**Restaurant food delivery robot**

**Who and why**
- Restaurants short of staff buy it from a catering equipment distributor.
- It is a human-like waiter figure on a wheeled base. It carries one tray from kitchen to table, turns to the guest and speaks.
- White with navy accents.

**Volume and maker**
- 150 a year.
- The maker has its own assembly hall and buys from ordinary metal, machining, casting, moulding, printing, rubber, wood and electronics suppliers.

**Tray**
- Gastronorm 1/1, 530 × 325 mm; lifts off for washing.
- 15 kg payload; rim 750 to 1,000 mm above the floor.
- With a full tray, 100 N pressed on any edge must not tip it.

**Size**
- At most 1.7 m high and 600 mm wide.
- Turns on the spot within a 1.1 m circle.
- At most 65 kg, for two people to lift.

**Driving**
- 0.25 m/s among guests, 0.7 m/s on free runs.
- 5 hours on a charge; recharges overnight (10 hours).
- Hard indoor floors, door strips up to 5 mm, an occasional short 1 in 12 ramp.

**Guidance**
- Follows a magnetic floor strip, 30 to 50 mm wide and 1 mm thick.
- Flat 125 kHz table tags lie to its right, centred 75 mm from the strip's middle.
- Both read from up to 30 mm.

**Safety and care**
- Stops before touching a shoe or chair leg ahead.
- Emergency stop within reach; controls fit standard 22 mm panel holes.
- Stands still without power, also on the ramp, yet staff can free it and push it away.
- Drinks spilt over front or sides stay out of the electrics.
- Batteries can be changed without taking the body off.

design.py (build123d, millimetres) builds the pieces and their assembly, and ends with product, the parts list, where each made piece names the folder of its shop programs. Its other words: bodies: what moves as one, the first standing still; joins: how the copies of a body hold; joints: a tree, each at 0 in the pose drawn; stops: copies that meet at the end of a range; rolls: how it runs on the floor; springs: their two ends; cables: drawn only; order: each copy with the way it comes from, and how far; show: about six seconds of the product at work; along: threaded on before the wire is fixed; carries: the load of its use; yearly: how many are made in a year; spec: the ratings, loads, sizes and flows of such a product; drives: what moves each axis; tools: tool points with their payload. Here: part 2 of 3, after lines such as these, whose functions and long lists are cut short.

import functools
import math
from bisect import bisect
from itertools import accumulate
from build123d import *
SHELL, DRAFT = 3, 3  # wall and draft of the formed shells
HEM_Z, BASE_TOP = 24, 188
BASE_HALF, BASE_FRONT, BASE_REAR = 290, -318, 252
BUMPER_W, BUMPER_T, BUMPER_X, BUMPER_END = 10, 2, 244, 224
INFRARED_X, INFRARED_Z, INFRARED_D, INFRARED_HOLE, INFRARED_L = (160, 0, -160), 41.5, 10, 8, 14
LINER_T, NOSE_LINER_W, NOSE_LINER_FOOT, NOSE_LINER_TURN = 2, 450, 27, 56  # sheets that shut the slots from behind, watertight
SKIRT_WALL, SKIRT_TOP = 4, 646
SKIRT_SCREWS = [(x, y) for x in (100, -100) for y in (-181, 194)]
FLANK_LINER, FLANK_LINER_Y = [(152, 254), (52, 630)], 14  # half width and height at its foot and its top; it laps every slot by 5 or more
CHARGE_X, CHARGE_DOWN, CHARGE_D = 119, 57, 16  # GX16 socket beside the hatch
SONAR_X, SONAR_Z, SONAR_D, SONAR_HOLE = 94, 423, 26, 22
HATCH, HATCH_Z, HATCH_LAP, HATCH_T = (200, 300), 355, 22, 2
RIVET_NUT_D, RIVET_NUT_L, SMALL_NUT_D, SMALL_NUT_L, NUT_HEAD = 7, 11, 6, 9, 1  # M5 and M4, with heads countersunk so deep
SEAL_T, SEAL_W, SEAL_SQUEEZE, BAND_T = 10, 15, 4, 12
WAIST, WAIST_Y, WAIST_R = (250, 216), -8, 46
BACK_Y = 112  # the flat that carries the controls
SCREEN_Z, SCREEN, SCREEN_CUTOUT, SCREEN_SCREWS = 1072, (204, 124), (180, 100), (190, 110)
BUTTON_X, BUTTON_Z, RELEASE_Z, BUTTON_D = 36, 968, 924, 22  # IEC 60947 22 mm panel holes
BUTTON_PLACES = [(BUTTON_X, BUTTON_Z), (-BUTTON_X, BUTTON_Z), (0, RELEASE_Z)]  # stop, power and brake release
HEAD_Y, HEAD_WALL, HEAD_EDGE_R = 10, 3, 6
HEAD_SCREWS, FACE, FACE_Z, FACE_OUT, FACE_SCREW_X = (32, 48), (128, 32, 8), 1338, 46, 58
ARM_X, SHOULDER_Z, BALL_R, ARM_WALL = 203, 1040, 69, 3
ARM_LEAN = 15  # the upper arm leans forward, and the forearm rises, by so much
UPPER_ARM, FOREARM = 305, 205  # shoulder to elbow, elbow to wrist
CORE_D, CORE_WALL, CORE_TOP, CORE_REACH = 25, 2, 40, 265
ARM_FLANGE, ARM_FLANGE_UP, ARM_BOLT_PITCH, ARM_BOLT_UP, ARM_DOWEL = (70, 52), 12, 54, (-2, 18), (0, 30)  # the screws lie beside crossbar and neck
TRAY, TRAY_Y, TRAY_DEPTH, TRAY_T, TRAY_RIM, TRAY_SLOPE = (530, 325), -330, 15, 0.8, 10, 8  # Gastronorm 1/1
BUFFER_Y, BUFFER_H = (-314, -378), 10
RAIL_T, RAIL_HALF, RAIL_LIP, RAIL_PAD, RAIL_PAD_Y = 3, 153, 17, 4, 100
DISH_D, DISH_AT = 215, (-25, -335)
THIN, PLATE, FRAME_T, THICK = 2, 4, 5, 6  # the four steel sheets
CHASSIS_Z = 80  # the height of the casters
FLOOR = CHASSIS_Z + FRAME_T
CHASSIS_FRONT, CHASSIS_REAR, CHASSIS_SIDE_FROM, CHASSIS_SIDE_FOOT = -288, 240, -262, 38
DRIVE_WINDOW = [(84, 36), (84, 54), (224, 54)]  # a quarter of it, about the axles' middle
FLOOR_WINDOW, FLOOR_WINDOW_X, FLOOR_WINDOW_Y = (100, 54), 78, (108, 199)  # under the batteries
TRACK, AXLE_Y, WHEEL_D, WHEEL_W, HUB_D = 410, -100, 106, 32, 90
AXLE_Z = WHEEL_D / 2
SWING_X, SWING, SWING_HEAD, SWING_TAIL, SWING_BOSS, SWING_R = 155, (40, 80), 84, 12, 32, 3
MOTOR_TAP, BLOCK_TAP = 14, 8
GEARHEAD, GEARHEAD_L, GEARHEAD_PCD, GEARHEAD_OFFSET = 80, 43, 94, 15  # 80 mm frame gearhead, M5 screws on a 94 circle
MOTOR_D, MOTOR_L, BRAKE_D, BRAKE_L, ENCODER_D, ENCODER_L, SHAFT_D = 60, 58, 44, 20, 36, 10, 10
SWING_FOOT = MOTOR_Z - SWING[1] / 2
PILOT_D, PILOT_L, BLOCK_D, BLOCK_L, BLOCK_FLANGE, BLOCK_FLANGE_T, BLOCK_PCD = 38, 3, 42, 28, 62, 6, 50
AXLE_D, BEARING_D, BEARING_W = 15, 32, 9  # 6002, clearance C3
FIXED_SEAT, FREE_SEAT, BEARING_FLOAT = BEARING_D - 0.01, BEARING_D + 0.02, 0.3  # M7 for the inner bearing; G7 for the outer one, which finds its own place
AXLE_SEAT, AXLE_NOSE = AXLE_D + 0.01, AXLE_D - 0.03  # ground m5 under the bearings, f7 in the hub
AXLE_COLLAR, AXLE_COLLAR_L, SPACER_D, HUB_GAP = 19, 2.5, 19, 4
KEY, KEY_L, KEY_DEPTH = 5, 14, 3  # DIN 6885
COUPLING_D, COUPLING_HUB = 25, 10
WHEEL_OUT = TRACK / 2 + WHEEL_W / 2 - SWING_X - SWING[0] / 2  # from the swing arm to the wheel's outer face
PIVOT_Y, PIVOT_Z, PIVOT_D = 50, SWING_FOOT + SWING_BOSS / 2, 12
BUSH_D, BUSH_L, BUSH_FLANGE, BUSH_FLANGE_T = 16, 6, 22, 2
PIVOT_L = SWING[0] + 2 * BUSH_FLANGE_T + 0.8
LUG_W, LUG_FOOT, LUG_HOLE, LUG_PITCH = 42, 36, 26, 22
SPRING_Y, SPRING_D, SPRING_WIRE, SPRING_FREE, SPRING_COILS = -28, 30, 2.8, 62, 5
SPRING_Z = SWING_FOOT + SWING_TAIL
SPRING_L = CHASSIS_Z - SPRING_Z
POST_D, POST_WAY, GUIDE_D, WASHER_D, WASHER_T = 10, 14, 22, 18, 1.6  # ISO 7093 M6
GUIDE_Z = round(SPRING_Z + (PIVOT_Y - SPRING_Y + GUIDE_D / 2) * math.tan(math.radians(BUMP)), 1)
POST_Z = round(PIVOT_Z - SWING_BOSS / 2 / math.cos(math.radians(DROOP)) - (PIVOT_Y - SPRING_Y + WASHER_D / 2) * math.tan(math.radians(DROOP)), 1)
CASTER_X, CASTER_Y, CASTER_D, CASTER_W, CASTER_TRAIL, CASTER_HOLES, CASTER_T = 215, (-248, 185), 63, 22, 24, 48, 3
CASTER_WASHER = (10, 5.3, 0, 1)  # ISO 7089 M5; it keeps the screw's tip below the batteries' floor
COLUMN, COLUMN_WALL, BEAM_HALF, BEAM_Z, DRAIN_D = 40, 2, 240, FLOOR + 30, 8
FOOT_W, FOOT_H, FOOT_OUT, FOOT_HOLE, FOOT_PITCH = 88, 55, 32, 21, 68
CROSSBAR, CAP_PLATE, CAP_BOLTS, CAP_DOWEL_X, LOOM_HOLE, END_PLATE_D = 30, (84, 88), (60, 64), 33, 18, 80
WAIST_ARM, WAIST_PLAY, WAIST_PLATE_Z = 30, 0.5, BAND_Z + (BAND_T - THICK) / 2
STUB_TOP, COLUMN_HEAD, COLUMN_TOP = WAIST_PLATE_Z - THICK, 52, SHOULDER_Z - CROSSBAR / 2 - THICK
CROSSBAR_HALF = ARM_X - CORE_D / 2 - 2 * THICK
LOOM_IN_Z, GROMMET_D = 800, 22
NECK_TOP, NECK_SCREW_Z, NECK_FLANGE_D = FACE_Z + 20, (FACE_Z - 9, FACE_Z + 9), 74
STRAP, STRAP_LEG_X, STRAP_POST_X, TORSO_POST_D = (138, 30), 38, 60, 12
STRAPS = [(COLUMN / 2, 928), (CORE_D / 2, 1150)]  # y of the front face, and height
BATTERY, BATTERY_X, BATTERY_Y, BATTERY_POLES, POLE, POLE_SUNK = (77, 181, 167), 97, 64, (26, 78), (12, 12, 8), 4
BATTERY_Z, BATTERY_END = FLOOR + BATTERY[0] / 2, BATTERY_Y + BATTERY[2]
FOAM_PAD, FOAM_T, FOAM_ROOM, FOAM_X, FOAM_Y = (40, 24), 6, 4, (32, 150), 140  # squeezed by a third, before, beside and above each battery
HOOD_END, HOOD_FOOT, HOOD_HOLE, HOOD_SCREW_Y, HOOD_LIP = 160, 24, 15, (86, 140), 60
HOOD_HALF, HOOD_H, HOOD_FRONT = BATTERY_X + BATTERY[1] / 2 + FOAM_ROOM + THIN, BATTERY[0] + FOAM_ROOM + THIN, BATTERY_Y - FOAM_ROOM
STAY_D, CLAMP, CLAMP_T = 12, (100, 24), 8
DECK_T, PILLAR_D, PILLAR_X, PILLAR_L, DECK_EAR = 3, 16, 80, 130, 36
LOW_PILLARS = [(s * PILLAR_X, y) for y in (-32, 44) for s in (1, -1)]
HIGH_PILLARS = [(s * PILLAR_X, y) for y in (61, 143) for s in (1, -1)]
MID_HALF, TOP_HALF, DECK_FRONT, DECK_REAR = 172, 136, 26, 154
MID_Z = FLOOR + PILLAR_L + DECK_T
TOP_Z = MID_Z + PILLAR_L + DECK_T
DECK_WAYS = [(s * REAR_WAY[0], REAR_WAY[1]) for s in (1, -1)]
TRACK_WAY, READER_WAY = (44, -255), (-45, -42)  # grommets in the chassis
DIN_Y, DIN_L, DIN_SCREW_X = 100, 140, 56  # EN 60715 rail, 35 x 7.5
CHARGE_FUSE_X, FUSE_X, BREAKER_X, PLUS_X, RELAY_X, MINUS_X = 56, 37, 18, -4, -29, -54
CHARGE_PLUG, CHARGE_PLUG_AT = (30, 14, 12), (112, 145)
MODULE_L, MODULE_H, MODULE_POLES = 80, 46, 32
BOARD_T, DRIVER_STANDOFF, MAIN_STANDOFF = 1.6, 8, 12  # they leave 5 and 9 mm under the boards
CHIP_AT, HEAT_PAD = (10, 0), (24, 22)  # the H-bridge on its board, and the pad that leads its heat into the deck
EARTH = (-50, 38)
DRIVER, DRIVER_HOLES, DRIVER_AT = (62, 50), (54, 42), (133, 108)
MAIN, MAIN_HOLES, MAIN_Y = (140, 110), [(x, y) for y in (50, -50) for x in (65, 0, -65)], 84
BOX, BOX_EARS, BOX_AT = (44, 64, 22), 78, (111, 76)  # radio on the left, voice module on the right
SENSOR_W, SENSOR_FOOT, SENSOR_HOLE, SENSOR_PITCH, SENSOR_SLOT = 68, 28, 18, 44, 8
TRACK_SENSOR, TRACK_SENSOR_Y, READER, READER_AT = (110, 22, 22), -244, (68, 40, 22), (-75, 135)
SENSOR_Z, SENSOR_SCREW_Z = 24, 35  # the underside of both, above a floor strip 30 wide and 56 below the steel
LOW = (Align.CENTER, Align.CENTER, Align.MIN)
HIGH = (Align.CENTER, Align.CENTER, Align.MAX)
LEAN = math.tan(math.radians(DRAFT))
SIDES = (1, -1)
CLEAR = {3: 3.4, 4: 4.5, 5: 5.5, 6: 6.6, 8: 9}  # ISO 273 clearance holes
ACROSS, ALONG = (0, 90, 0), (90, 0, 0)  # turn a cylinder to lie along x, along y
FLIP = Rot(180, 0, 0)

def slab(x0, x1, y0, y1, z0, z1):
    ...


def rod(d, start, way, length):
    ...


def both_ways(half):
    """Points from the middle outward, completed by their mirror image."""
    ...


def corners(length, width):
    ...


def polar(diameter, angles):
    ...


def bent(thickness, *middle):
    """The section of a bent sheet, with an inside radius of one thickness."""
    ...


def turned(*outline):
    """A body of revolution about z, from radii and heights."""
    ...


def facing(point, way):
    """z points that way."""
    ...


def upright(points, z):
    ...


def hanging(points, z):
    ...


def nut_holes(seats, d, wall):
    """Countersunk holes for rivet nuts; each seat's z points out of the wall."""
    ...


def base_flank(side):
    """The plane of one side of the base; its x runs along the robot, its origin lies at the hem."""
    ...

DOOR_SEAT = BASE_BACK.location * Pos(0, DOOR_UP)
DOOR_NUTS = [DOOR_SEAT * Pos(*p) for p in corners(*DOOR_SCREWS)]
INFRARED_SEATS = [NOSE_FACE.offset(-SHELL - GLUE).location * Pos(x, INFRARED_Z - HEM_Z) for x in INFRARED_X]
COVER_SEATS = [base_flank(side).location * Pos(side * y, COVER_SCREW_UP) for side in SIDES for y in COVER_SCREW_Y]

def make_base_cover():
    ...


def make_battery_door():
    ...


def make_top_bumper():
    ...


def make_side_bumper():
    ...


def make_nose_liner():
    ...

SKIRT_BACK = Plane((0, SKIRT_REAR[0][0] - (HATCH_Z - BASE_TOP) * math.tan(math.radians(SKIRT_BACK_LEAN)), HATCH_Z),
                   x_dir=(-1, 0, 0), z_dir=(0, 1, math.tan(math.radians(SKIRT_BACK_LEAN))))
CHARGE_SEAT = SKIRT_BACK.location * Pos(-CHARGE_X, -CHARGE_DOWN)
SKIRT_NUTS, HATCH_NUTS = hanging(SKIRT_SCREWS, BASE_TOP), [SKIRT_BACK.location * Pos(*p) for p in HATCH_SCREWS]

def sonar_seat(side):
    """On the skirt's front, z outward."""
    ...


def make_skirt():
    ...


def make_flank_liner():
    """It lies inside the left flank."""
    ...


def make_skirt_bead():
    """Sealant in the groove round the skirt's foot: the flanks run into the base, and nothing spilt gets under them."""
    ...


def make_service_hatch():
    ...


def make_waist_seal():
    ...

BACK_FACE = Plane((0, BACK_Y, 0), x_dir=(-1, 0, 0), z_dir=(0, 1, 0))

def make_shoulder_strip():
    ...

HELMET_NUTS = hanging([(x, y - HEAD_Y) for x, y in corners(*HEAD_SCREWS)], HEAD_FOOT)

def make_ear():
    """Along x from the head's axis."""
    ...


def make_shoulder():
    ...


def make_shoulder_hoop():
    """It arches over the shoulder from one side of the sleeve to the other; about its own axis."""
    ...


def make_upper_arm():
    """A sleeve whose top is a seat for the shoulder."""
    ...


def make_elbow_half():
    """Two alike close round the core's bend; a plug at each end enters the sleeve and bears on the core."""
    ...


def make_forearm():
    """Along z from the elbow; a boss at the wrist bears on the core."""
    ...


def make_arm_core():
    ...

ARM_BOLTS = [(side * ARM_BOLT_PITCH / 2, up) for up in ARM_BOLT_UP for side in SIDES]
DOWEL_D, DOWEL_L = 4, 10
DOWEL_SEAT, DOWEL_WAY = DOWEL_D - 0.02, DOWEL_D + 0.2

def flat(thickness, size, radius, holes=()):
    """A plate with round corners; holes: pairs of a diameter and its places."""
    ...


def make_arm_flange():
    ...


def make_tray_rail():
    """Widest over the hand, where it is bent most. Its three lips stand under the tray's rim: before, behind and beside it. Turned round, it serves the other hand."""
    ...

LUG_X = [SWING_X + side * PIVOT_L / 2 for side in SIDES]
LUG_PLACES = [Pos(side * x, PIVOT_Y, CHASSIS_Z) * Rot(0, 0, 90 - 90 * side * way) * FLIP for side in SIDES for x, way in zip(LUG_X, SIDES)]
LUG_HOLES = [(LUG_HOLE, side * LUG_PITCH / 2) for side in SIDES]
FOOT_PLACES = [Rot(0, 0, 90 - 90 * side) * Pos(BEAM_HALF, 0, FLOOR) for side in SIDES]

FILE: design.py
FOOT_HOLES = [(FOOT_HOLE, side * FOOT_PITCH / 2) for side in SIDES]
CASTER_PLACES = [Pos(side * CASTER_X, y) for y in CASTER_Y for side in SIDES]
SENSOR_PLACES = [Pos(0, TRACK_SENSOR_Y), Pos(*READER_AT)]
SENSOR_HOLES = [(side * SENSOR_PITCH / 2, SENSOR_HOLE) for side in SIDES]


def placed(places, points):
    return [tuple((place * Pos(*p)).position)[:2] for place in places for p in points]


LUG_SCREWS, FOOT_SCREWS, SENSOR_SCREWS = placed(LUG_PLACES, LUG_HOLES), placed(FOOT_PLACES, FOOT_HOLES), placed(SENSOR_PLACES, SENSOR_HOLES)
CASTER_SCREWS = placed(CASTER_PLACES, corners(CASTER_HOLES, CASTER_HOLES))
HOOD_SCREWS = [(side * (HOOD_HALF + HOOD_HOLE), y) for side in SIDES for y in HOOD_SCREW_Y]
POSTS = [(side * SWING_X, SPRING_Y) for side in SIDES]
FRAME_HOLE = 6  # for M5 through bent pieces


def make_chassis():
    """A plate with two down-turned sides that carry the base cover. The drives come up through its window."""
    inset = (SHELL + FRAME_T / 2) * math.hypot(1, LEAN)
    flank = [(BASE_HALF - inset - (z - HEM_Z) * LEAN, z) for z in (CHASSIS_Z + FRAME_T / 2, CHASSIS_SIDE_FOOT)]
    floor = flank[0][0] - 2 * FRAME_T
    with BuildSketch(mode=Mode.PRIVATE) as window:
        rim = both_ways(DRIVE_WINDOW)
        Polygon(*[(x, AXLE_Y - y) for x, y in rim], *[(x, AXLE_Y + y) for x, y in rim[::-1]], align=None)
        fillet(window.vertices(), 6)
    with BuildPart() as pan:
        with BuildSketch(Plane.XZ.offset(-CHASSIS_REAR)):
            add(bent(FRAME_T, *both_ways(flank)))
        extrude(amount=CHASSIS_REAR - CHASSIS_SIDE_FROM)
        with BuildSketch(Plane.XY.offset(CHASSIS_Z)):
            Polygon(*both_ways([(floor - 20, CHASSIS_FRONT), (floor, CHASSIS_SIDE_FROM)]), align=None)
        extrude(amount=FRAME_T)
        with BuildSketch(Plane.XY.offset(CHASSIS_Z)):
            add(window.sketch)
            with Locations(*[(side * FLOOR_WINDOW_X, y) for side in SIDES for y in FLOOR_WINDOW_Y]):
                RectangleRounded(*FLOOR_WINDOW, 12)
            for d, places in ((GROMMET_D, [TRACK_WAY, READER_WAY]), (CLEAR[8], LOW_PILLARS), (6, POSTS), (5, LUG_SCREWS + FOOT_SCREWS + CASTER_SCREWS), (4, HOOD_SCREWS + SENSOR_SCREWS + [EARTH])):
                with Locations(*places):
                    Circle(d / 2)
        extrude(amount=FRAME_T, mode=Mode.SUBTRACT)
        with Locations(*COVER_SEATS):
            Cylinder(2.5, 2 * (SHELL + FRAME_T + 1), mode=Mode.SUBTRACT)
    return pan.part


def angle(width, high, foot, holes):
    """A bracket of the frame's sheet: its web stands at x = 0, and its foot has holes for M5."""
    with BuildPart() as bracket:
        with BuildSketch(Plane.XZ):
            add(bent(FRAME_T, (FRAME_T / 2, high), (FRAME_T / 2, FRAME_T / 2), (foot, FRAME_T / 2)))
        extrude(amount=width / 2, both=True)
        with Locations(*holes):
            Cylinder(FRAME_HOLE / 2, FRAME_T, align=LOW, mode=Mode.SUBTRACT)
    return bracket.part


def hat(thickness, half, high, foot):
    """The section of a bridge: half its outside width, its height, and how far its feet stand out."""
    middle = thickness / 2
    return bent(thickness, *both_ways([(half - middle, high - middle), (half - middle, middle), (half + foot, middle)]))


def ring(outer, bore, length, edge=0.5):
    with BuildPart() as piece:
        Cylinder(outer / 2, length, align=LOW)
        chamfer(piece.edges().filter_by(GeomType.CIRCLE), edge)
        Hole(bore / 2)
    return piece.part


def collar(shank, length, flange, thickness, bore):
    """A shank from z = 0, with a flange on its far end."""
    with BuildPart() as piece:
        Cylinder(shank / 2, length, align=LOW)
        with Locations((0, 0, length)):
            Cylinder(flange / 2, thickness, align=LOW)
        chamfer(piece.edges().filter_by(GeomType.CIRCLE).sort_by(Axis.Z)[0], 0.5)
        Hole(bore / 2)
    return piece.part


# ---------------------------------------------------------------- drives: along z from the swing arm's outer face

MOTOR_BOLTS = [(x, y + GEARHEAD_OFFSET) for x, y in polar(GEARHEAD_PCD, (45, 135, 225, 315))]
BLOCK_BOLTS = polar(BLOCK_PCD, (90, 210, 330))
HUB_WEB = BLOCK_L + HUB_GAP
AXLE_STUB = -SWING[0] + PILOT_L + 1 + 2 * COUPLING_HUB
AXLE_END = WHEEL_OUT - 0.5
END_TAP = 16
SWING_TAPS = [(5, MOTOR_TAP, MOTOR_BOLTS), (4, BLOCK_TAP, BLOCK_BOLTS)]


def make_swing_arm():
    """A length of flat bar, about the wheel's axis: x along the robot, y up, z across. Its low tail passes under the chassis. It is tapped on both faces, and so serves both sides."""
    half, pivot = SWING[0] / 2, PIVOT_Y - AXLE_Y
    foot, seat, boss, top = (SWING_FOOT - AXLE_Z + high for high in (0, SWING_TAIL, SWING_BOSS, SWING[1]))
    head, start, end = SWING_HEAD / 2, pivot - SWING_BOSS / 2, pivot + SWING_BOSS / 2
    with BuildPart() as arm:
        with BuildSketch() as side_view:
            Polygon((-head, foot), (end, foot), (end, boss), (start, boss), (start, seat), (head, seat), (head, top), (-head, top), align=None)
            fillet(side_view.vertices().group_by(Axis.Y)[1], SWING_R)
            Circle(PILOT_D / 2, mode=Mode.SUBTRACT)
            with Locations((pivot, PIVOT_Z - AXLE_Z)):
                Circle(BUSH_D / 2, mode=Mode.SUBTRACT)
        extrude(amount=half, both=True)
        for size, depth, places in SWING_TAPS:
            add([Pos(x, y, -side * half) * Rot(90 - 90 * side, 0, 0) * tapped_end(size, depth) for x, y in places for side in SIDES], mode=Mode.SUBTRACT)
        add(rod(POST_WAY, (SPRING_Y - AXLE_Y, foot, 0), (0, 1, 0), SWING_TAIL), mode=Mode.SUBTRACT)
    return arm.part


def make_pivot_lug():
    reach = CHASSIS_Z - PIVOT_Z
    with BuildPart() as lug:
        add(angle(LUG_W, reach + 14, LUG_FOOT, LUG_HOLES))
        add(rod(CLEAR[6], (0, 0, reach), (1, 0, 0), FRAME_T), mode=Mode.SUBTRACT)
    return lug.part


PIVOT_BUSH = (BUSH_D + 0.06, BUSH_L, BUSH_FLANGE, BUSH_FLANGE_T, PIVOT_D)
SPRING_POST = (POST_D, GUIDE_Z - POST_Z, GUIDE_D, CHASSIS_Z - GUIDE_Z, CLEAR[6])


def make_pivot_bush():
    return collar(*PIVOT_BUSH)


def make_spring_post():
    """Its thick end guides the spring and stops the arm's rise; a washer under its thin end stops the fall."""
    return collar(*SPRING_POST)


TAP_DRILL = {4: 3.3, 5: 4.2, 6: 5, 8: 6.8}


def tapped_end(thread, depth):
    """A blind tapped hole from z = 0 upward, with its drill's cone."""
    core = TAP_DRILL[thread] / 2
    return turned((0, 0), (thread / 2, 0), (thread / 2, depth), (core, depth), (core, depth + 3), (0, depth + 3 + 0.6 * core))


def stay(diameter, length, thread, depth):
    """A bar that is tapped at both ends."""
    with BuildPart() as bar:
        Cylinder(diameter / 2, length, align=LOW)
        chamfer(bar.edges().filter_by(GeomType.CIRCLE), 0.5)
        add([tapped_end(thread, depth), Pos(0, 0, length) * Rot(180, 0, 0) * tapped_end(thread, depth)], mode=Mode.SUBTRACT)
    return bar.part


PIVOT_PIN = (PIVOT_D - 0.1, PIVOT_L, 6, 13)  # the bushes close by 0.04 as they are pressed in
PILLAR, BATTERY_STAY = (PILLAR_D, PILLAR_L, 8, 16), (STAY_D, BATTERY_END - HOOD_FRONT, 5, 12)
LOWER_BACK_POST, UPPER_BACK_POST = ((TORSO_POST_D, BACK_Y - SHELL - y - PLATE, 5, 12) for y, _ in STRAPS)


def make_pivot_pin():
    return stay(*PIVOT_PIN)


def make_suspension_spring():
    with BuildPart() as spring:
        Cylinder(SPRING_D / 2, SPRING_L, align=LOW)
        Hole(SPRING_D / 2 - SPRING_WIRE)
    return spring.part


BLOCK_BORE, PILOT_FIT = 28, PILOT_D - 0.05


def make_bearing_block():
    fixed, free, low, floor = FIXED_SEAT / 2, FREE_SEAT / 2, -PILOT_L, BLOCK_L - BEARING_W - BEARING_FLOAT
    with BuildPart() as block:
        with BuildSketch(Plane.XZ):
            Polygon((fixed + 0.5, low), (PILOT_FIT / 2 - 0.5, low), (PILOT_FIT / 2, low + 0.5), (PILOT_FIT / 2, 0), (BLOCK_FLANGE / 2, 0), (BLOCK_FLANGE / 2, BLOCK_FLANGE_T),
                    (BLOCK_D / 2, BLOCK_FLANGE_T), (BLOCK_D / 2, BLOCK_L - 0.5), (BLOCK_D / 2 - 0.5, BLOCK_L), (free + 0.5, BLOCK_L), (free, BLOCK_L - 0.5),
                    (free, floor), (BLOCK_BORE / 2, floor), (BLOCK_BORE / 2, low + BEARING_W), (fixed, low + BEARING_W), (fixed, low + 0.5), align=None)
        revolve()
        with Locations(*BLOCK_BOLTS):
            Cylinder(CLEAR[4] / 2, BLOCK_FLANGE_T, align=LOW, mode=Mode.SUBTRACT)
    return block.part


def make_axle():
    shoulder = -PILOT_L
    with BuildPart() as axle:
        with BuildSketch(Plane.XZ):
            Polygon((0, AXLE_STUB), (SHAFT_D / 2 - 0.5, AXLE_STUB), (SHAFT_D / 2, AXLE_STUB + 0.5), (SHAFT_D / 2, shoulder - AXLE_COLLAR_L), (AXLE_COLLAR / 2, shoulder - AXLE_COLLAR_L),
                    (AXLE_COLLAR / 2, shoulder), (AXLE_SEAT / 2, shoulder), (AXLE_SEAT / 2, BLOCK_L), (AXLE_NOSE / 2, BLOCK_L), (AXLE_NOSE / 2, AXLE_END - 0.5),
                    (AXLE_NOSE / 2 - 0.5, AXLE_END), (0, AXLE_END), align=None)
        revolve()
        add(Pos(0, 0, AXLE_END) * Rot(180, 0, 0) * tapped_end(6, END_TAP), mode=Mode.SUBTRACT)
        with BuildSketch(Plane.XZ.offset(KEY_DEPTH - AXLE_D / 2)):
            with Locations((0, HUB_WEB + KEY_L)):
                SlotOverall(2 * KEY_L, KEY, rotation=90)
        extrude(amount=-KEY, mode=Mode.SUBTRACT)
        add(slab(-SHAFT_D, SHAFT_D, SHAFT_D / 2 - 1, SHAFT_D, AXLE_STUB, AXLE_STUB + 9), mode=Mode.SUBTRACT)  # flat for the coupling's screw
    return axle.part


BEARING_SPACER = (SPACER_D, AXLE_D + 0.2, BLOCK_L + PILOT_L - 2 * BEARING_W, 0.3)
HUB_SPACER = (SPACER_D, AXLE_D + 0.2, HUB_GAP, 0.3)
HUB_RECESS, HUB_BORE, KEYWAY_TO = 80, AXLE_D, AXLE_D / 2 + 2.3


def make_bearing_spacer():
    return ring(*BEARING_SPACER)


def make_hub_spacer():
    return ring(*HUB_SPACER)


def make_wheel_hub():
    """Dished, so that the tread runs over the outer bearing."""
    with BuildPart() as hub:
        with Locations((0, 0, WHEEL_OUT)):
            Cylinder(HUB_D / 2, WHEEL_W, align=HIGH)
        with Locations((0, 0, HUB_WEB)):
            Cylinder(HUB_RECESS / 2, WHEEL_W, align=HIGH, mode=Mode.SUBTRACT)
        Hole(HUB_BORE / 2, 2 * WHEEL_OUT)
        chamfer([e for e in hub.edges().filter_by(GeomType.CIRCLE) if e.radius > HUB_RECESS / 2 + 1 or e.radius < AXLE_D and e.center().Z < WHEEL_OUT - 1], 0.5)
        add(slab(-KEY / 2, KEY / 2, 0, KEYWAY_TO, 0, WHEEL_OUT), mode=Mode.SUBTRACT)
    return hub.part


# ---------------------------------------------------------------- column

def box_tube(side, length):
    with BuildPart(mode=Mode.PRIVATE) as tube:
        with BuildSketch():
            RectangleRounded(side, side, 2 * COLUMN_WALL)
            RectangleRounded(side - 2 * COLUMN_WALL, side - 2 * COLUMN_WALL, COLUMN_WALL, mode=Mode.SUBTRACT)
        extrude(amount=length)
    return tube.part


STUB_Z, COLUMN_Z = BEAM_Z + COLUMN / 2, WAIST_PLATE_Z + THICK
CAP_DOWELS = [(side * CAP_DOWEL_X, 0) for side in SIDES]


def make_column_stub():
    return box_tube(COLUMN, STUB_TOP - STUB_Z)


def make_column():
    with BuildPart() as column:
        add(box_tube(COLUMN, COLUMN_TOP - COLUMN_Z).moved(Pos(0, 0, COLUMN_Z)))
        add(rod(GROMMET_D, (0, 0, LOOM_IN_Z), (0, 1, 0), COLUMN), mode=Mode.SUBTRACT)
    return column.part


def make_cross_beam():
    """It leads the tray's moment from the stub out to the chassis' two stiff sides."""
    with BuildPart() as beam:
        add(Plane.YZ.offset(-BEAM_HALF) * box_tube(COLUMN, 2 * BEAM_HALF))
        Hole(DRAIN_D / 2)
    return beam.part


def make_column_foot():
    return angle(FOOT_W, FOOT_H, FOOT_OUT, FOOT_HOLES)


def make_waist_plate():
    """The column stands on it. Its four arms centre the waist band, which is free to slide up and down on them."""
    wide, deep = (size - 2 * (SEAL_W + WAIST_PLAY) for size in WAIST)
    with BuildPart() as plate:
        with BuildSketch() as cross:
            Rectangle(*CAP_PLATE)
            with Locations((0, WAIST_Y)):
                Rectangle(wide, WAIST_ARM)
                Rectangle(WAIST_ARM, deep)
            fillet(cross.vertices(), 8)
            for d, places in ((CLEAR[6], corners(*CAP_BOLTS)), (DOWEL_WAY, CAP_DOWELS), (LOOM_HOLE, [(0, 0)])):
                with Locations(*places):
                    Circle(d / 2, mode=Mode.SUBTRACT)
        extrude(amount=THICK)
    return plate.part


def make_torso_strap():
    return flat(PLATE, STRAP, 6, [(CLEAR[5], [(side * x, 0) for x in (STRAP_LEG_X, STRAP_POST_X) for side in SIDES])])


def make_column_cap():
    return flat(THICK, CAP_PLATE, 8, [(6, corners(*CAP_BOLTS)), (DOWEL_SEAT, CAP_DOWELS), (LOOM_HOLE, [(0, 0)])])


def make_column_head():
    return flat(THICK, (COLUMN_HEAD, COLUMN_HEAD), 6, [(LOOM_HOLE, [(0, 0)])])


def make_crossbar():
    with BuildPart() as bar:
        add(Plane.YZ.offset(-CROSSBAR_HALF) * box_tube(CROSSBAR, 2 * CROSSBAR_HALF))
        Hole(LOOM_HOLE / 2)
    return bar.part


def make_shoulder_plate():
    with BuildPart() as plate:
        with BuildSketch():
            Circle(END_PLATE_D / 2)
            for d, places in ((CLEAR[6], ARM_BOLTS), (DOWEL_WAY, [ARM_DOWEL])):
                with Locations(*places):
                    Circle(d / 2, mode=Mode.SUBTRACT)
        extrude(amount=THICK)
    return plate.part


NECK_Z = SHOULDER_Z + CROSSBAR / 2
NECK_NUTS = [facing((0, -CORE_D / 2, z), (0, -1, 0)) for z in NECK_SCREW_Z]
DISPLAY_NUTS = hanging([(side * FACE_SCREW_X, 0) for side in SIDES], 0)


def make_neck():
    with BuildPart() as neck:
        with BuildSketch(Plane.XY.offset(NECK_Z)):
            Circle(CORE_D / 2)
            Circle(CORE_D / 2 - CORE_WALL, mode=Mode.SUBTRACT)
        extrude(amount=NECK_TOP - NECK_Z)
        add(nut_holes(NECK_NUTS, SMALL_NUT_D, CORE_WALL), mode=Mode.SUBTRACT)
    return neck.part


def make_neck_flange():
    with BuildPart() as flange:
        with BuildSketch():
            Circle(NECK_FLANGE_D / 2)
            with Locations((0, 0.15)):  # it bears on the neck's front
                Circle(CORE_D / 2 + 0.15, mode=Mode.SUBTRACT)
            with Locations(*corners(*HEAD_SCREWS)):
                Circle(CLEAR[5] / 2, mode=Mode.SUBTRACT)
        extrude(amount=-PLATE)
    return flange.part


def make_display_bracket():
    """Its crown lies on the neck, and its feet carry the display."""
    with BuildPart() as bracket:
        with BuildSketch(Plane.XZ):
            add(hat(THIN, FACE_SCREW_X - 16, FACE_OUT, 24))
        extrude(amount=FACE[1] / 2, both=True)
        with BuildSketch():
            with Locations(*[(0, z - FACE_Z) for z in NECK_SCREW_Z]):
                Circle(CLEAR[4] / 2)
        extrude(amount=FACE_OUT, mode=Mode.SUBTRACT)
        add(nut_holes(DISPLAY_NUTS, SMALL_NUT_D, THIN), mode=Mode.SUBTRACT)
    return bracket.part


def make_lower_back_post():
    return stay(*LOWER_BACK_POST)


def make_upper_back_post():
    return stay(*UPPER_BACK_POST)


# ---------------------------------------------------------------- batteries, decks and boards

def make_battery_hood():
    """Both batteries slide in under it from the rear, as far as its front lip."""
    lip, top = HOOD_FRONT - THIN / 2, HOOD_H - THIN / 2
    start = HOOD_FRONT + 3 * THIN
    with BuildPart() as hood:
        with BuildSketch(Plane.XZ.offset(-HOOD_END)):
            add(hat(THIN, HOOD_HALF, HOOD_H, HOOD_FOOT))
        extrude(amount=HOOD_END - start)
        with BuildSketch(Plane.YZ):
            add(bent(THIN, (start, top), (lip, top), (lip, HOOD_H - HOOD_LIP)))
        extrude(amount=HOOD_HALF - 4 * THIN, both=True)
        with BuildSketch():
            with Locations(*HOOD_SCREWS):
                SlotCenterToCenter(2, CLEAR[4])  # takes up the stray of four bends
        extrude(amount=THIN, mode=Mode.SUBTRACT)
        add(rod(CLEAR[5], (0, HOOD_FRONT, BATTERY_Z - FLOOR), (0, -1, 0), THIN), mode=Mode.SUBTRACT)
    return hood.part


def make_battery_stay():
    return stay(*BATTERY_STAY)


def make_battery_clamp():
    """It lies between the poles, and so is of plastic."""
    return flat(CLAMP_T, CLAMP, 6, [(CLEAR[5], [(0, 0)])])


def make_sensor_bracket():
    """It hangs under the chassis."""
    with BuildPart() as bracket:
        with BuildSketch(Plane.YZ):
            add(bent(THIN, (THIN / 2, SENSOR_Z), (THIN / 2, CHASSIS_Z - THIN / 2), (SENSOR_FOOT, CHASSIS_Z - THIN / 2)))
        extrude(amount=SENSOR_W / 2, both=True)
        with Locations(*upright(SENSOR_HOLES, CHASSIS_Z)):
            Cylinder(CLEAR[4] / 2, THIN, align=HIGH, mode=Mode.SUBTRACT)
        with BuildSketch(Plane.XZ):
            with Locations(*[(x, SENSOR_SCREW_Z) for x, _ in SENSOR_HOLES]):
                SlotCenterToCenter(SENSOR_SLOT, CLEAR[4], rotation=90)  # sets the sensor's height
        extrude(amount=-THIN, mode=Mode.SUBTRACT)
    return bracket.part


def make_pillar():
    return stay(*PILLAR)


STANDOFF_D = 4.2
DRIVER_POSTS = [(side * DRIVER_AT[0] + x, DRIVER_AT[1] + y) for side in SIDES for x, y in corners(*DRIVER_HOLES)]
MAIN_POSTS = [(x, MAIN_Y + y) for x, y in MAIN_HOLES]
DIN_SCREWS = [(side * DIN_SCREW_X, DIN_Y) for side in SIDES]
BOX_SCREWS = [(x, BOX_AT[1] + y) for x, y in corners(2 * BOX_AT[0], BOX_EARS)]


def deck(half, holes, nuts, ears=()):
    """ears: pillars in front of it, to which it reaches out."""
    with BuildPart() as plate:
        with BuildSketch():
            with Locations((0, (DECK_FRONT + DECK_REAR) / 2)):
                RectangleRounded(2 * half, DECK_REAR - DECK_FRONT, 14)
            for x, y in ears:
                SlotCenterPoint((x, DECK_FRONT), (x, y), DECK_EAR)
            for d, places in holes:
                with Locations(*places):
                    Circle(d / 2, mode=Mode.SUBTRACT)
        extrude(amount=-DECK_T)
        add(nut_holes(upright(nuts, 0), SMALL_NUT_D, DECK_T), mode=Mode.SUBTRACT)
    return plate.part


def make_middle_deck():
    return deck(MID_HALF, [(CLEAR[8], LOW_PILLARS + HIGH_PILLARS), (GROMMET_D, DECK_WAYS), (STANDOFF_D, DRIVER_POSTS)], DIN_SCREWS, LOW_PILLARS[:2])


def make_upper_deck():
    return deck(TOP_HALF, [(CLEAR[8], HIGH_PILLARS), (GROMMET_D, DECK_WAYS), (STANDOFF_D, MAIN_POSTS)], BOX_SCREWS)


def make_driver_board():
    return flat(BOARD_T, DRIVER, 2, [(3.2, corners(*DRIVER_HOLES))])


def make_main_board():
    return flat(BOARD_T, MAIN, 2, [(3.2, MAIN_HOLES)])


# ---------------------------------------------------------------- bought parts

@functools.cache
def cap_screw(d, length):
    """ISO 4762"""
    head, key = {4: (7, 3), 5: (8.5, 4), 6: (10, 5), 8: (13, 6)}[d]
    with BuildPart() as screw:
        add(turned((0, -length), (d / 2 - 0.5, -length), (d / 2, 0.5 - length), (d / 2, 0), (head / 2, 0), (head / 2, 0.9 * d), (0.45 * head, d), (0, d)))
        with BuildSketch(Plane.XY.offset(d)):
            RegularPolygon(key / 2, 6, major_radius=False)
        extrude(amount=-0.55 * d, mode=Mode.SUBTRACT)
    return screw.part


@functools.cache
def button_screw(d, length):
    """ISO 7380"""
    head, key = {3: (5.7, 2), 4: (7.6, 2.5), 5: (9.5, 3), 6: (10.5, 4), 8: (14, 5)}[d]
    with BuildPart() as screw:
        with BuildSketch(Plane.XZ):
            with BuildLine():
                Polyline((0.22 * head, 0.55 * d), (0, 0.55 * d), (0, -length), (d / 2 - 0.4, -length), (d / 2, 0.4 - length), (d / 2, 0), (head / 2, 0), (head / 2, 0.08 * d))
                RadiusArc((head / 2, 0.08 * d), (0.22 * head, 0.55 * d), -0.65 * head)
            make_face()
        revolve()
        with BuildSketch(Plane.XY.offset(0.55 * d)):
            RegularPolygon(key / 2, 6, major_radius=False)
        extrude(amount=-0.35 * d, mode=Mode.SUBTRACT)
    return screw.part


@functools.cache
def sleeve(outer, bore, z0, z1):
    with BuildPart() as piece:
        add(rod(outer, (0, 0, z0), (0, 0, 1), z1 - z0))
        if bore:
            Hole(bore / 2)
    return piece.part


def rivet_nut(d, thread, length):
    return turned((thread / 2, 0), (d / 2 + NUT_HEAD, 0), (d / 2, -NUT_HEAD), (d / 2, -length), (thread / 2, -length))


def make_dowel():
    """ISO 2338"""
    return turned((0, 0), (1.6, 0), (2, 0.4), (2, DOWEL_L - 0.4), (1.6, DOWEL_L), (0, DOWEL_L))


def rubber_foot(high):
    return turned((0, 0), (6, 0), (5.05, -high), (0, -high))


def grommet(wall):
    hole, bore = GROMMET_D / 2, GROMMET_D / 2 - 2
    return turned((bore, 1.5), (hole + 1, 1.5), (hole + 1, 0), (hole, 0), (hole, -wall), (hole + 1, -wall), (hole + 1, -wall - 1.5), (bore, -wall - 1.5))


def make_neck_bush():
    bore = CORE_D / 2 - CORE_WALL
    return turned((bore - 2, 1.5), (CORE_D / 2, 1.5), (CORE_D / 2, 0), (bore + 0.2, 0), (bore + 0.2, -3), (bore - 0.5, -5), (bore - 2, -5))


def make_gearmotor():
    """Gearhead, motor, brake and encoder cap, behind z = 0."""
    with BuildPart() as motor:
        with BuildSketch():
            with Locations((0, GEARHEAD_OFFSET)):
                RectangleRounded(GEARHEAD, GEARHEAD, 6)
            with Locations(*MOTOR_BOLTS):
                Circle(CLEAR[5] / 2, mode=Mode.SUBTRACT)
        extrude(amount=-GEARHEAD_L)
        Cylinder(PILOT_FIT / 2, PILOT_L, align=LOW)
        with Locations((0, GEARHEAD_OFFSET, -GEARHEAD_L)):
            Cylinder(MOTOR_D / 2, MOTOR_L, align=HIGH)
            Cylinder(BRAKE_D / 2, MOTOR_L + BRAKE_L, align=HIGH)
            Cylinder(ENCODER_D / 2, MOTOR_L + BRAKE_L + ENCODER_L, align=HIGH)
        fillet(motor.edges().filter_by(GeomType.CIRCLE).filter_by(lambda e: e.radius > MOTOR_D / 2 - 1).sort_by(Axis.Z)[0], 3)
        add(rod(SHAFT_D + 0.1, (0, 0, -20), (0, 0, 1), 30), mode=Mode.SUBTRACT)
    return motor.part


def make_gearmotor_shaft():
    tip = PILOT_L + 1 + COUPLING_HUB
    with BuildPart() as shaft:
        add(rod(SHAFT_D, (0, 0, -19.9), (0, 0, 1), 19.9 + tip))
        add(slab(-SHAFT_D, SHAFT_D, SHAFT_D / 2 - 1, SHAFT_D, tip - 9, tip), mode=Mode.SUBTRACT)
    return shaft.part


def sectors(angles, width, inner, low, high):
    return [Solid.revolve(Face(Wire.make_polygon([(inner, 0, low), (COUPLING_D / 2, 0, low), (COUPLING_D / 2, 0, high), (inner, 0, high)])), width, Axis.Z).rotate(Axis.Z, a - width / 2) for a in angles]


def make_coupling_hub():
    with BuildPart() as hub:
        Cylinder(COUPLING_D / 2, COUPLING_HUB, align=HIGH)
        add(sectors((45, 225), 50, 6, 0, COUPLING_HUB - 1))
        Hole(SHAFT_D / 2)
        add(rod(4, (0, 0, -COUPLING_HUB / 2), (0, 1, 0), COUPLING_D), mode=Mode.SUBTRACT)
    return hub.part


def make_coupling_spider():
    with BuildPart() as spider:
        Cylinder(5.9, COUPLING_HUB, align=LOW)
        add(sectors((0, 90, 180, 270), 40, 5, 0, COUPLING_HUB))
    return spider.part


def make_tyre():
    with BuildPart() as tyre:
        with Locations((0, 0, WHEEL_OUT)):
            Cylinder(WHEEL_D / 2, WHEEL_W, align=HIGH)
        fillet(tyre.edges().filter_by(GeomType.CIRCLE), 3)
        Hole(HUB_D / 2 + 0.02, 2 * WHEEL_OUT)
    return tyre.part


def make_key():
    with BuildPart() as key:
        with BuildSketch(Plane.XZ.offset(KEY_DEPTH - AXLE_D / 2)):
            with Locations((0, HUB_WEB + KEY_L / 2)):
                SlotOverall(KEY_L, KEY, rotation=90)
        extrude(amount=-KEY)
    return key.part

def make_caster_plate():
    with BuildPart() as plate:
        add(flat(CASTER_T, (CASTER_HOLES + 16, CASTER_HOLES + 16), 6, [(FRAME_HOLE, corners(CASTER_HOLES, CASTER_HOLES))]).moved(Pos(0, 0, CHASSIS_Z - CASTER_T)))
        add(rod(46, (0, 0, CHASSIS_Z - 9), (0, 0, 1), 6))
        add(rod(12, (0, 0, CHASSIS_Z - 15), (0, 0, 1), 6))
    return plate.part


def make_caster_fork():
    top, axle = CHASSIS_Z - 9.05, CASTER_D / 2
    with BuildPart() as fork:
        with BuildSketch(Plane.YZ):
            Polygon((-17, top), (-17, top - 12), (CASTER_TRAIL - 8, axle - 6), (CASTER_TRAIL + 10, axle), (17, top), align=None)
            with Locations((CASTER_TRAIL, axle)):
                Circle(10.5)
        extrude(amount=CASTER_W / 2 + 3.5, both=True)
        add(slab(-CASTER_W / 2 - 0.5, CASTER_W / 2 + 0.5, -50, 50, 0, top - 6), mode=Mode.SUBTRACT)
        add(rod(48, (0, 0, top - 6), (0, 0, 1), 6))
        add(rod(12.1, (0, 0, top - 6), (0, 0, 1), 6), mode=Mode.SUBTRACT)
        add(rod(8, (-CASTER_W / 2 - 6, CASTER_TRAIL, axle), (1, 0, 0), CASTER_W + 12))
    return fork.part


def make_caster_wheel():
    with BuildPart() as wheel:
        Cylinder(CASTER_D / 2, CASTER_W)
        fillet(wheel.edges().filter_by(GeomType.CIRCLE), 5)
        Hole(4.05)
    return wheel.part


def make_battery():
    with BuildPart() as battery:
        Box(*BATTERY, align=LOW)
        fillet(battery.edges().filter_by(Axis.Z), 5)
        with Locations(*[(side * BATTERY_POLES[0], BATTERY_POLES[1], BATTERY[2] - POLE_SUNK - POLE[2]) for side in SIDES]):
            Box(26, 26, 20, align=LOW, mode=Mode.SUBTRACT)
            Box(*POLE, align=LOW)
    return battery.part


def sensor_box(size):
    """Against its bracket at y = 0."""
    with BuildPart() as box:
        add(slab(-size[0] / 2, size[0] / 2, -size[1], 0, SENSOR_Z, SENSOR_Z + size[2]))
        fillet(box.edges().filter_by(Axis.Z), 3)
        for x, _ in SENSOR_HOLES:
            add(rod(4, (x, 0, SENSOR_SCREW_Z), (0, -1, 0), 8), mode=Mode.SUBTRACT)
    return box.part


def make_module_box():
    with BuildPart() as box:
        add(flat(3, (BOX[0] - 20, BOX_EARS + 10), 4, [(CLEAR[4], [(0, side * BOX_EARS / 2) for side in SIDES])]))
        add(flat(BOX[2], BOX[:2], 4))
    return box.part


def make_din_rail():
    with BuildPart() as rail:
        with BuildSketch(Plane.YZ):
            Polygon(*both_ways([(13.5, 0), (13.5, 6.5), (17.5, 6.5), (17.5, 7.5), (12.5, 7.5), (12.5, 1)]), align=None)
        extrude(amount=DIN_L / 2, both=True)
        with Locations(*[(x, 0) for x, _ in DIN_SCREWS]):
            Hole(CLEAR[4] / 2)
    return rail.part


def din_module(width, nose):
    """It clips onto the rail; its terminals lie on the two shoulders."""
    with BuildPart() as module:
        add(slab(-width / 2, width / 2, -MODULE_L / 2, MODULE_L / 2, 4, MODULE_H))
        add(slab(-width / 2, width / 2, -22, 22, MODULE_H, MODULE_H + nose))
        add(slab(-width, width, -17.5, 17.5, 0, 7.5), mode=Mode.SUBTRACT)
    return module.part


def push_in_sensor(head, hole, wall, length, edge):
    """Its head stands on z = 0, and the barb of its sleeve catches behind the wall."""
    with BuildPart() as sensor:
        add(turned((0, 2.5), (head / 2, 2.5), (head / 2, 0.1), (hole / 2, 0.1), (hole / 2, -wall - 0.2),
                   (hole / 2 + 0.7, -wall - 0.2), (hole / 2, -wall - 4), (hole / 2, -length), (0, -length)))
        fillet(sensor.edges().filter_by(GeomType.CIRCLE).sort_by(Axis.Z)[-1], edge)
    return sensor.part


def make_sonar():
    return push_in_sensor(SONAR_D, SONAR_HOLE, SKIRT_WALL, 20, 1.5)


def make_infrared_sensor():
    return push_in_sensor(INFRARED_D, INFRARED_HOLE, LINER_T, INFRARED_L, 0.5)


def make_screen():
    with BuildPart() as screen:
        add(flat(7, SCREEN, 6))
        add(flat(22, (SCREEN_CUTOUT[0] - 2, SCREEN_CUTOUT[1] - 2), 9).moved(Pos(0, 0, -22)))
        add(slab(-77, 77, -43, 43, 6, 7), mode=Mode.SUBTRACT)
        with Locations(*corners(*SCREEN_SCREWS)):
            Cylinder(2, 6, align=LOW, mode=Mode.SUBTRACT)
    return screen.part


def panel_part(d, depth, *head):
    """A threaded barrel behind the panel, and a head of radii and heights before it."""
    return turned((0, -depth), (d / 2 - 1.5, -depth), (d / 2 - 1.5, -14), (d / 2, -14), (d / 2, 0), *head, (0, head[-1][1]))


def make_push_button():
    return panel_part(BUTTON_D, 36, (12.5, 0), (12.5, 1), (11, 2.5), (8, 2.5), (8, 4))


def panel_nut(d):
    with BuildPart() as nut:
        with BuildSketch():
            RegularPolygon(d / 2 + 2, 6, major_radius=False)
            Circle(d / 2, mode=Mode.SUBTRACT)
        extrude(amount=-3)
    return nut.part


def make_face_display():
    return flat(FACE[2], FACE[:2], 1, [(CLEAR[4], [(side * FACE_SCREW_X, 0) for side in SIDES])])


def make_tray():
    with BuildPart() as tray:
        with BuildSketch(Plane.XY.offset(TRAY_DEPTH)):
            RectangleRounded(*TRAY, 18)
        extrude(amount=-3)
        with BuildSketch(Plane.XY.offset(TRAY_DEPTH - TRAY_T)):
            RectangleRounded(TRAY[0] - 2 * TRAY_T, TRAY[1] - 2 * TRAY_T, 18 - TRAY_T)
        extrude(amount=-3, mode=Mode.SUBTRACT)
        for inset, mode in ((0, Mode.ADD), (TRAY_T, Mode.SUBTRACT)):
            for z, edge in ((inset, TRAY_RIM + TRAY_SLOPE + inset), (TRAY_DEPTH, TRAY_RIM + inset)):
                with BuildSketch(Plane.XY.offset(z)):
                    RectangleRounded(TRAY[0] - 2 * edge, TRAY[1] - 2 * edge, 30 - edge)
            loft(mode=mode)
    return tray.part


def make_dish():
    r = DISH_D / 2
    return turned((0, 0), (0.62 * r, 0), (0.8 * r, 12), (r, 17), (r, 20), (0.78 * r, 15.5), (0.6 * r, 4), (0, 4))


def make_buffer():
    with BuildPart() as buffer:
        Cylinder(10, BUFFER_H, align=LOW)
        Cylinder(2.5, 7, align=HIGH)
        add(rod(5, (0, 0, BUFFER_H), (0, 0, -1), 6), mode=Mode.SUBTRACT)
    return buffer.part


# ---------------------------------------------------------------- where things stand

DRIVES = [Plane((s * (SWING_X + SWING[0] / 2), AXLE_Y, AXLE_Z), x_dir=(0, s, 0), z_dir=(s, 0, 0)).location for s in SIDES]
MOTORS = [drive * Pos(0, 0, -SWING[0]) for drive in DRIVES]
COUPLINGS = [at for motor in MOTORS for at in (motor * Pos(0, 0, PILOT_L + 1 + COUPLING_HUB), motor * Pos(0, 0, PILOT_L + 1 + 2 * COUPLING_HUB) * Rot(0, 180, 0))]
BEARINGS = [drive * Pos(0, 0, z) for drive in DRIVES for z in (-PILOT_L, BLOCK_L - BEARING_W)]
SHOULDERS = [Pos(s * ARM_X, 0, SHOULDER_Z) * Rot(-ARM_LEAN, 0, 0) for s in SIDES]
ELBOWS = [shoulder * Pos(0, 0, -UPPER_ARM) for shoulder in SHOULDERS]
ARM_SEATS = [shoulder * Plane((-s * (CORE_D / 2 + THICK), 0, 0), x_dir=(0, s, 0), z_dir=(s, 0, 0)).location for shoulder, s in zip(SHOULDERS, SIDES)]
STRAP_PLACES = [Plane((0, y, z), x_dir=(-1, 0, 0), z_dir=(0, 1, 0)).location for y, z in STRAPS]
BATTERIES = [Plane((s * BATTERY_X, BATTERY_Y, BATTERY_Z), x_dir=(0, 0, -s), z_dir=(0, 1, 0)).location for s in SIDES]
STAY = Plane((0, HOOD_FRONT, BATTERY_Z), x_dir=(1, 0, 0), z_dir=(0, 1, 0)).location
CLAMP_SEAT = STAY * Pos(0, 0, BATTERY_END - HOOD_FRONT)
FOAM_SEATS = [*(STAY * Pos(s * x, 0) for s in SIDES for x in FOAM_X), *hanging([(s * BATTERY_X, FOAM_Y) for s in SIDES], FLOOR + HOOD_H - THIN),
              *(Pos(s * (HOOD_HALF - THIN), FOAM_Y, BATTERY_Z) * Rot(0, -90 * s, 0) for s in SIDES)]
BUFFERS = [(s * ARM_X, y) for s in SIDES for y in BUFFER_Y]
HEAD = Pos(0, HEAD_Y, 0)
FACE_SEAT = Plane((0, -CORE_D / 2 - FACE_OUT, FACE_Z), x_dir=(1, 0, 0), z_dir=(0, 1, 0)).location
BACK = BACK_FACE.location
BUTTONS = [BACK * Pos(*p) for p in BUTTON_PLACES]
MID_BOARD_Z, TOP_BOARD_Z = MID_Z - DECK_T + DRIVER_STANDOFF, TOP_Z - DECK_T + MAIN_STANDOFF
DISPLAY_SEATS = [FACE_SEAT * seat for seat in DISPLAY_NUTS]
RIVET_SEATS = {"skirt": SKIRT_NUTS, "hatch": HATCH_NUTS, "door": DOOR_NUTS, "helmet": [HEAD * seat for seat in HELMET_NUTS]}
SMALL_NUT_SEATS = upright(DIN_SCREWS, MID_Z) + upright(BOX_SCREWS, TOP_Z) + NECK_NUTS + DISPLAY_SEATS

if __name__ == "__main__":
    axle, block, hub, tyre, key, swing_arm, lug, bush = make_axle(), make_bearing_block(), make_wheel_hub(), make_tyre(), make_key(), make_swing_arm(), make_pivot_lug(), make_pivot_bush()
    gearmotor, motor_shaft, coupling_hub, spider = make_gearmotor(), make_gearmotor_shaft(), make_coupling_hub(), make_coupling_spider()
    bearing_spacer, hub_spacer, pivot_pin, post, spring = make_bearing_spacer(), make_hub_spacer(), make_pivot_pin(), make_spring_post(), make_suspension_spring()
    caster_plate, caster_fork, caster_wheel, foot, strap, shoulder_plate = make_caster_plate(), make_caster_fork(), make_caster_wheel(), make_column_foot(), make_torso_strap(), make_shoulder_plate()
    battery, foam_pad, bracket, pillar, dowel, washer = make_battery(), flat(FOAM_T, FOAM_PAD, 2), make_sensor_bracket(), make_pillar(), make_dowel(), sleeve(WASHER_D, 6.4, 0, WASHER_T)
    driver, deck_grommet, chassis_grommet, lower_post, upper_post = make_driver_board(), grommet(DECK_T), grommet(FRAME_T), make_lower_back_post(), make_upper_back_post()
    top_bumper, side_bumper, flank_liner, sonar, seal, nut = make_top_bumper(), make_side_bumper(), make_flank_liner(), make_sonar(), make_waist_seal(), panel_nut(BUTTON_D)
    core, flange, shoulder, upper_arm, elbow, forearm = make_arm_core(), make_arm_flange(), make_shoulder(), make_upper_arm(), make_elbow_half(), make_forearm()
    ear, hoop, rail, buffer, tray_pad, shoulder_strip = make_ear(), make_shoulder_hoop(), make_tray_rail(), make_buffer(), rubber_foot(RAIL_PAD), make_shoulder_strip()
    large_nut, small_nut, infrared = rivet_nut(RIVET_NUT_D, 5, RIVET_NUT_L), rivet_nut(SMALL_NUT_D, 4, SMALL_NUT_L), make_infrared_sensor()
    assembly = Compound(children=[
        Location() * make_chassis(),  # Chassis-1
        *[drive * Pos(0, 0, -SWING[0] / 2) * Rot(0, 90 - 90 * s, 0) * swing_arm for drive, s in zip(DRIVES, SIDES)],  # Swing arm
        *[facing((s * SWING_X + way * (SWING[0] / 2 - BUSH_L), PIVOT_Y, PIVOT_Z), (way, 0, 0)) * bush for s in SIDES for way in (s, -s)],  # Pivot bush
        *[drive * block for drive in DRIVES],  # Bearing block
        *[drive * Pos(x, y, BLOCK_FLANGE_T) * cap_screw(4, 12) for drive in DRIVES for x, y in BLOCK_BOLTS],  # Block screw
        *[at * sleeve(BEARING_D, 20.6, 0, BEARING_W) for at in BEARINGS],  # Bearing outer ring
        *[at * sleeve(20.4, AXLE_D, 0, BEARING_W) for at in BEARINGS],  # Bearing inner ring
        *[drive * Pos(0, 0, BEARING_W - PILOT_L) * bearing_spacer for drive in DRIVES],  # Bearing spacer
        *[drive * axle for drive in DRIVES],  # Axle
        *[drive * Pos(0, 0, BLOCK_L) * hub_spacer for drive in DRIVES],  # Hub spacer
        *[drive * key for drive in DRIVES],  # Key
        *[drive * hub for drive in DRIVES],  # Wheel hub
        *[drive * tyre for drive in DRIVES],  # Tyre
        *[drive * Pos(0, 0, WHEEL_OUT) * washer for drive in DRIVES],  # Wheel washer
        *[drive * Pos(0, 0, WHEEL_OUT + WASHER_T) * cap_screw(6, 12) for drive in DRIVES],  # Thread-locked wheel screw
        *[motor * gearmotor for motor in MOTORS],  # Gearmotor
        *[motor * motor_shaft for motor in MOTORS],  # Gearmotor shaft
        *[motor * Pos(x, y, -GEARHEAD_L) * FLIP * cap_screw(5, 55) for motor in MOTORS for x, y in MOTOR_BOLTS],  # Motor screw
        *[at * coupling_hub for at in COUPLINGS],  # Coupling hub
        *[at * spider for at in COUPLINGS[::2]],  # Coupling spider
        *[at * facing((0, SHAFT_D / 2 - 1 + 8, -COUPLING_HUB / 2), (0, 1, 0)) * sleeve(4, 0, -8, 0) for at in COUPLINGS],  # Coupling set screw
        *[at * lug for at in LUG_PLACES],  # Pivot lug
        *[facing((s * LUG_X[1], PIVOT_Y, PIVOT_Z), (s, 0, 0)) * pivot_pin for s in SIDES],  # Pivot pin
        *[at * facing((FRAME_T, 0, CHASSIS_Z - PIVOT_Z), (1, 0, 0)) * cap_screw(6, 16) for at in LUG_PLACES],  # Pivot screw
        *[at * button_screw(5, 10) for at in hanging(LUG_SCREWS, CHASSIS_Z - FRAME_T)],  # Lug screw
        *[at * spring for at in upright(POSTS, SPRING_Z)],  # Suspension spring
        *[at * post for at in upright(POSTS, POST_Z)],  # Spring post
        *[at * washer for at in hanging(POSTS, POST_Z)],  # Stop washer
        *[at * cap_screw(6, 70) for at in hanging(POSTS, POST_Z - WASHER_T)],  # Spring screw
        *[at * caster_plate for at in CASTER_PLACES],  # Caster plate
        *[at * caster_fork for at in CASTER_PLACES],  # Caster fork
        *[at * Pos(0, CASTER_TRAIL, CASTER_D / 2) * Rot(*ACROSS) * caster_wheel for at in CASTER_PLACES],  # Caster wheel
        *[at * sleeve(*CASTER_WASHER) for at in hanging(CASTER_SCREWS, CHASSIS_Z - CASTER_T)],  # Caster washer
        *[at * button_screw(5, 8) for at in hanging(CASTER_SCREWS, CHASSIS_Z - CASTER_T - CASTER_WASHER[3])],  # Caster screw
        *[at * bracket for at in SENSOR_PLACES],  # Sensor bracket
        SENSOR_PLACES[0] * sensor_box(TRACK_SENSOR),  # Track sensor-1
        SENSOR_PLACES[1] * sensor_box(READER),  # Card reader-1
        *[at * facing((x, THIN, SENSOR_SCREW_Z), (0, 1, 0)) * button_screw(4, 8) for at in SENSOR_PLACES for x, _ in SENSOR_HOLES],  # Sensor screw
        *[at * button_screw(4, 6) for at in hanging(SENSOR_SCREWS, CHASSIS_Z - THIN)],  # Sensor bracket screw
        *[at * chassis_grommet for at in upright([TRACK_WAY, READER_WAY], FLOOR)],  # Chassis grommet
        Pos(*EARTH, FLOOR) * sleeve(10, 4.3, 0, 1),  # Earth lug-1
        Pos(*EARTH, FLOOR + 1) * button_screw(4, 6),  # Earth screw-1
        *[at * foot for at in FOOT_PLACES],  # Column foot
        Pos(0, 0, BEAM_Z) * make_cross_beam(),  # Cross beam-1
        Pos(0, 0, STUB_Z) * make_column_stub(),  # Column stub-1
        Pos(0, 0, STUB_TOP) * make_column_cap(),  # Column cap-1
        *[at * dowel for at in upright(CAP_DOWELS, WAIST_PLATE_Z - DOWEL_L / 2)],  # Column dowel
        *[at * button_screw(5, 10) for at in upright(FOOT_SCREWS, FLOOR + FRAME_T)],  # Foot screw
        Location() * make_column(),  # Column-1
        Pos(0, 0, WAIST_PLATE_Z) * make_waist_plate(),  # Waist plate-1
        *[at * strap for at in STRAP_PLACES],  # Torso strap
        *[at * cap_screw(6, 12) for at in upright(corners(*CAP_BOLTS), COLUMN_Z)],  # Column screw
        facing((0, COLUMN / 2, LOOM_IN_Z), (0, 1, 0)) * grommet(COLUMN_WALL),  # Column grommet-1
        Pos(0, 0, FLOOR) * make_battery_hood(),  # Battery hood-1
        *[at * button_screw(4, 6) for at in upright(HOOD_SCREWS, FLOOR + THIN)],  # Hood screw
        *[at * foam_pad for at in FOAM_SEATS],  # Battery pad
        STAY * make_battery_stay(),  # Battery stay-1
        STAY * Pos(0, 0, -THIN) * FLIP * button_screw(5, 12),  # Stay screw-1
        *[at * battery for at in BATTERIES],  # Battery
        CLAMP_SEAT * make_battery_clamp(),  # Battery clamp-1
        CLAMP_SEAT * Pos(0, 0, CLAMP_T) * button_screw(5, 16),  # Clamp screw-1
        *[at * pillar for at in upright(LOW_PILLARS, FLOOR) + upright(HIGH_PILLARS, MID_Z)],  # Pillar
        *[at * button_screw(8, 16) for at in hanging(LOW_PILLARS, CHASSIS_Z) + hanging(HIGH_PILLARS, MID_Z - DECK_T) + upright(LOW_PILLARS, MID_Z) + upright(HIGH_PILLARS, TOP_Z)],  # Pillar screw
        Pos(0, 0, MID_Z) * make_middle_deck(),  # Middle deck-1
        Pos(0, 0, TOP_Z) * make_upper_deck(),  # Upper deck-1
        *[at * deck_grommet for at in upright(DECK_WAYS, MID_Z) + upright(DECK_WAYS, TOP_Z)],  # Deck grommet
        *[at * sleeve(STANDOFF_D, 3, 0, DRIVER_STANDOFF) for at in upright(DRIVER_POSTS, MID_Z - DECK_T)],  # Driver standoff
        *[at * sleeve(STANDOFF_D, 3, 0, MAIN_STANDOFF) for at in upright(MAIN_POSTS, TOP_Z - DECK_T)],  # Main standoff
        *[Pos(s * DRIVER_AT[0], DRIVER_AT[1], MID_BOARD_Z) * driver for s in SIDES],  # Driver board
        *[Pos(s * DRIVER_AT[0] + CHIP_AT[0], DRIVER_AT[1] + CHIP_AT[1], MID_Z) * flat(MID_BOARD_Z - MID_Z + 0.5, HEAT_PAD, 1) for s in SIDES],  # Thermal pad
        Pos(0, MAIN_Y, TOP_BOARD_Z) * make_main_board(),  # Main board-1
        *[at * button_screw(3, 6) for at in upright(DRIVER_POSTS, MID_BOARD_Z + BOARD_T) + upright(MAIN_POSTS, TOP_BOARD_Z + BOARD_T)],  # Board screw
        Pos(0, DIN_Y, MID_Z) * make_din_rail(),  # Mounting rail-1
        *[at * button_screw(4, 12) for at in upright(DIN_SCREWS, MID_Z + 1)],  # Mounting rail screw
        Pos(CHARGE_FUSE_X, DIN_Y, MID_Z) * din_module(18, 18),  # Charge fuse-1
        Pos(FUSE_X, DIN_Y, MID_Z) * din_module(18, 18),  # Fuse-1
        Pos(BREAKER_X, DIN_Y, MID_Z) * din_module(18, 26),  # Breaker-1
        Pos(PLUS_X, DIN_Y, MID_Z) * din_module(24, 4),  # Plus terminal block-1
        Pos(RELAY_X, DIN_Y, MID_Z) * din_module(24, 30),  # Motor relay-1
        Pos(MINUS_X, DIN_Y, MID_Z) * din_module(24, 4),  # Minus terminal block-1
        Pos(*CHARGE_PLUG_AT, MID_Z) * flat(CHARGE_PLUG[2], CHARGE_PLUG[:2], 2),  # Charger plug-1
        Pos(BOX_AT[0], BOX_AT[1], TOP_Z) * make_module_box(),  # Radio receiver-1
        Pos(-BOX_AT[0], BOX_AT[1], TOP_Z) * make_module_box(),  # Voice module-1
        *[at * button_screw(4, 12) for at in upright(BOX_SCREWS, TOP_Z + 3)],  # Module screw
        Location() * make_base_cover(),  # Base cover-1
        *[Pos(s * BUMPER_X, 0, 0) * top_bumper for s in SIDES],  # Top bumper
        *[base_flank(s).offset(BUMPER_T / 2).location * Rot(0, 90 - 90 * s, 0) * side_bumper for s in SIDES],  # Side bumper
        Location() * make_nose_liner(),  # Nose liner-1
        *[at * infrared for at in INFRARED_SEATS],  # Infrared sensor
        *[at * button_screw(5, 10) for at in COVER_SEATS],  # Cover screw
        DOOR_SEAT * make_battery_door(),  # Battery door-1
        *[at * Pos(0, 0, HATCH_T) * button_screw(5, 16) for at in DOOR_NUTS],  # Door screw
        Location() * make_skirt(),  # Skirt-1
        Location() * make_skirt_bead(),  # Skirt bead-1
        *[Pos(0, FLANK_LINER_Y, 0) * Rot(0, 0, 90 - 90 * s) * flank_liner for s in SIDES],  # Flank liner
        *[sonar_seat(s).location * sonar for s in SIDES],  # Ultrasonic sensor
        CHARGE_SEAT * panel_part(CHARGE_D, 20, (9.5, 0), (9.5, 2), (8, 2), (8, 7)),  # Charge socket-1
        CHARGE_SEAT * Pos(0, 0, -SKIRT_WALL) * panel_nut(CHARGE_D),  # Socket nut-1
        *[at * large_nut for seats in RIVET_SEATS.values() for at in seats],  # Rivet nut
        *[at * small_nut for at in SMALL_NUT_SEATS],  # Small rivet nut
        *[at * button_screw(5, 16) for at in hanging(SKIRT_SCREWS, BASE_TOP - SHELL)],  # Skirt screw
        SKIRT_BACK.location * make_service_hatch(),  # Service hatch-1
        *[at * Pos(0, 0, HATCH_T) * button_screw(5, 16) for at in HATCH_NUTS],  # Hatch screw
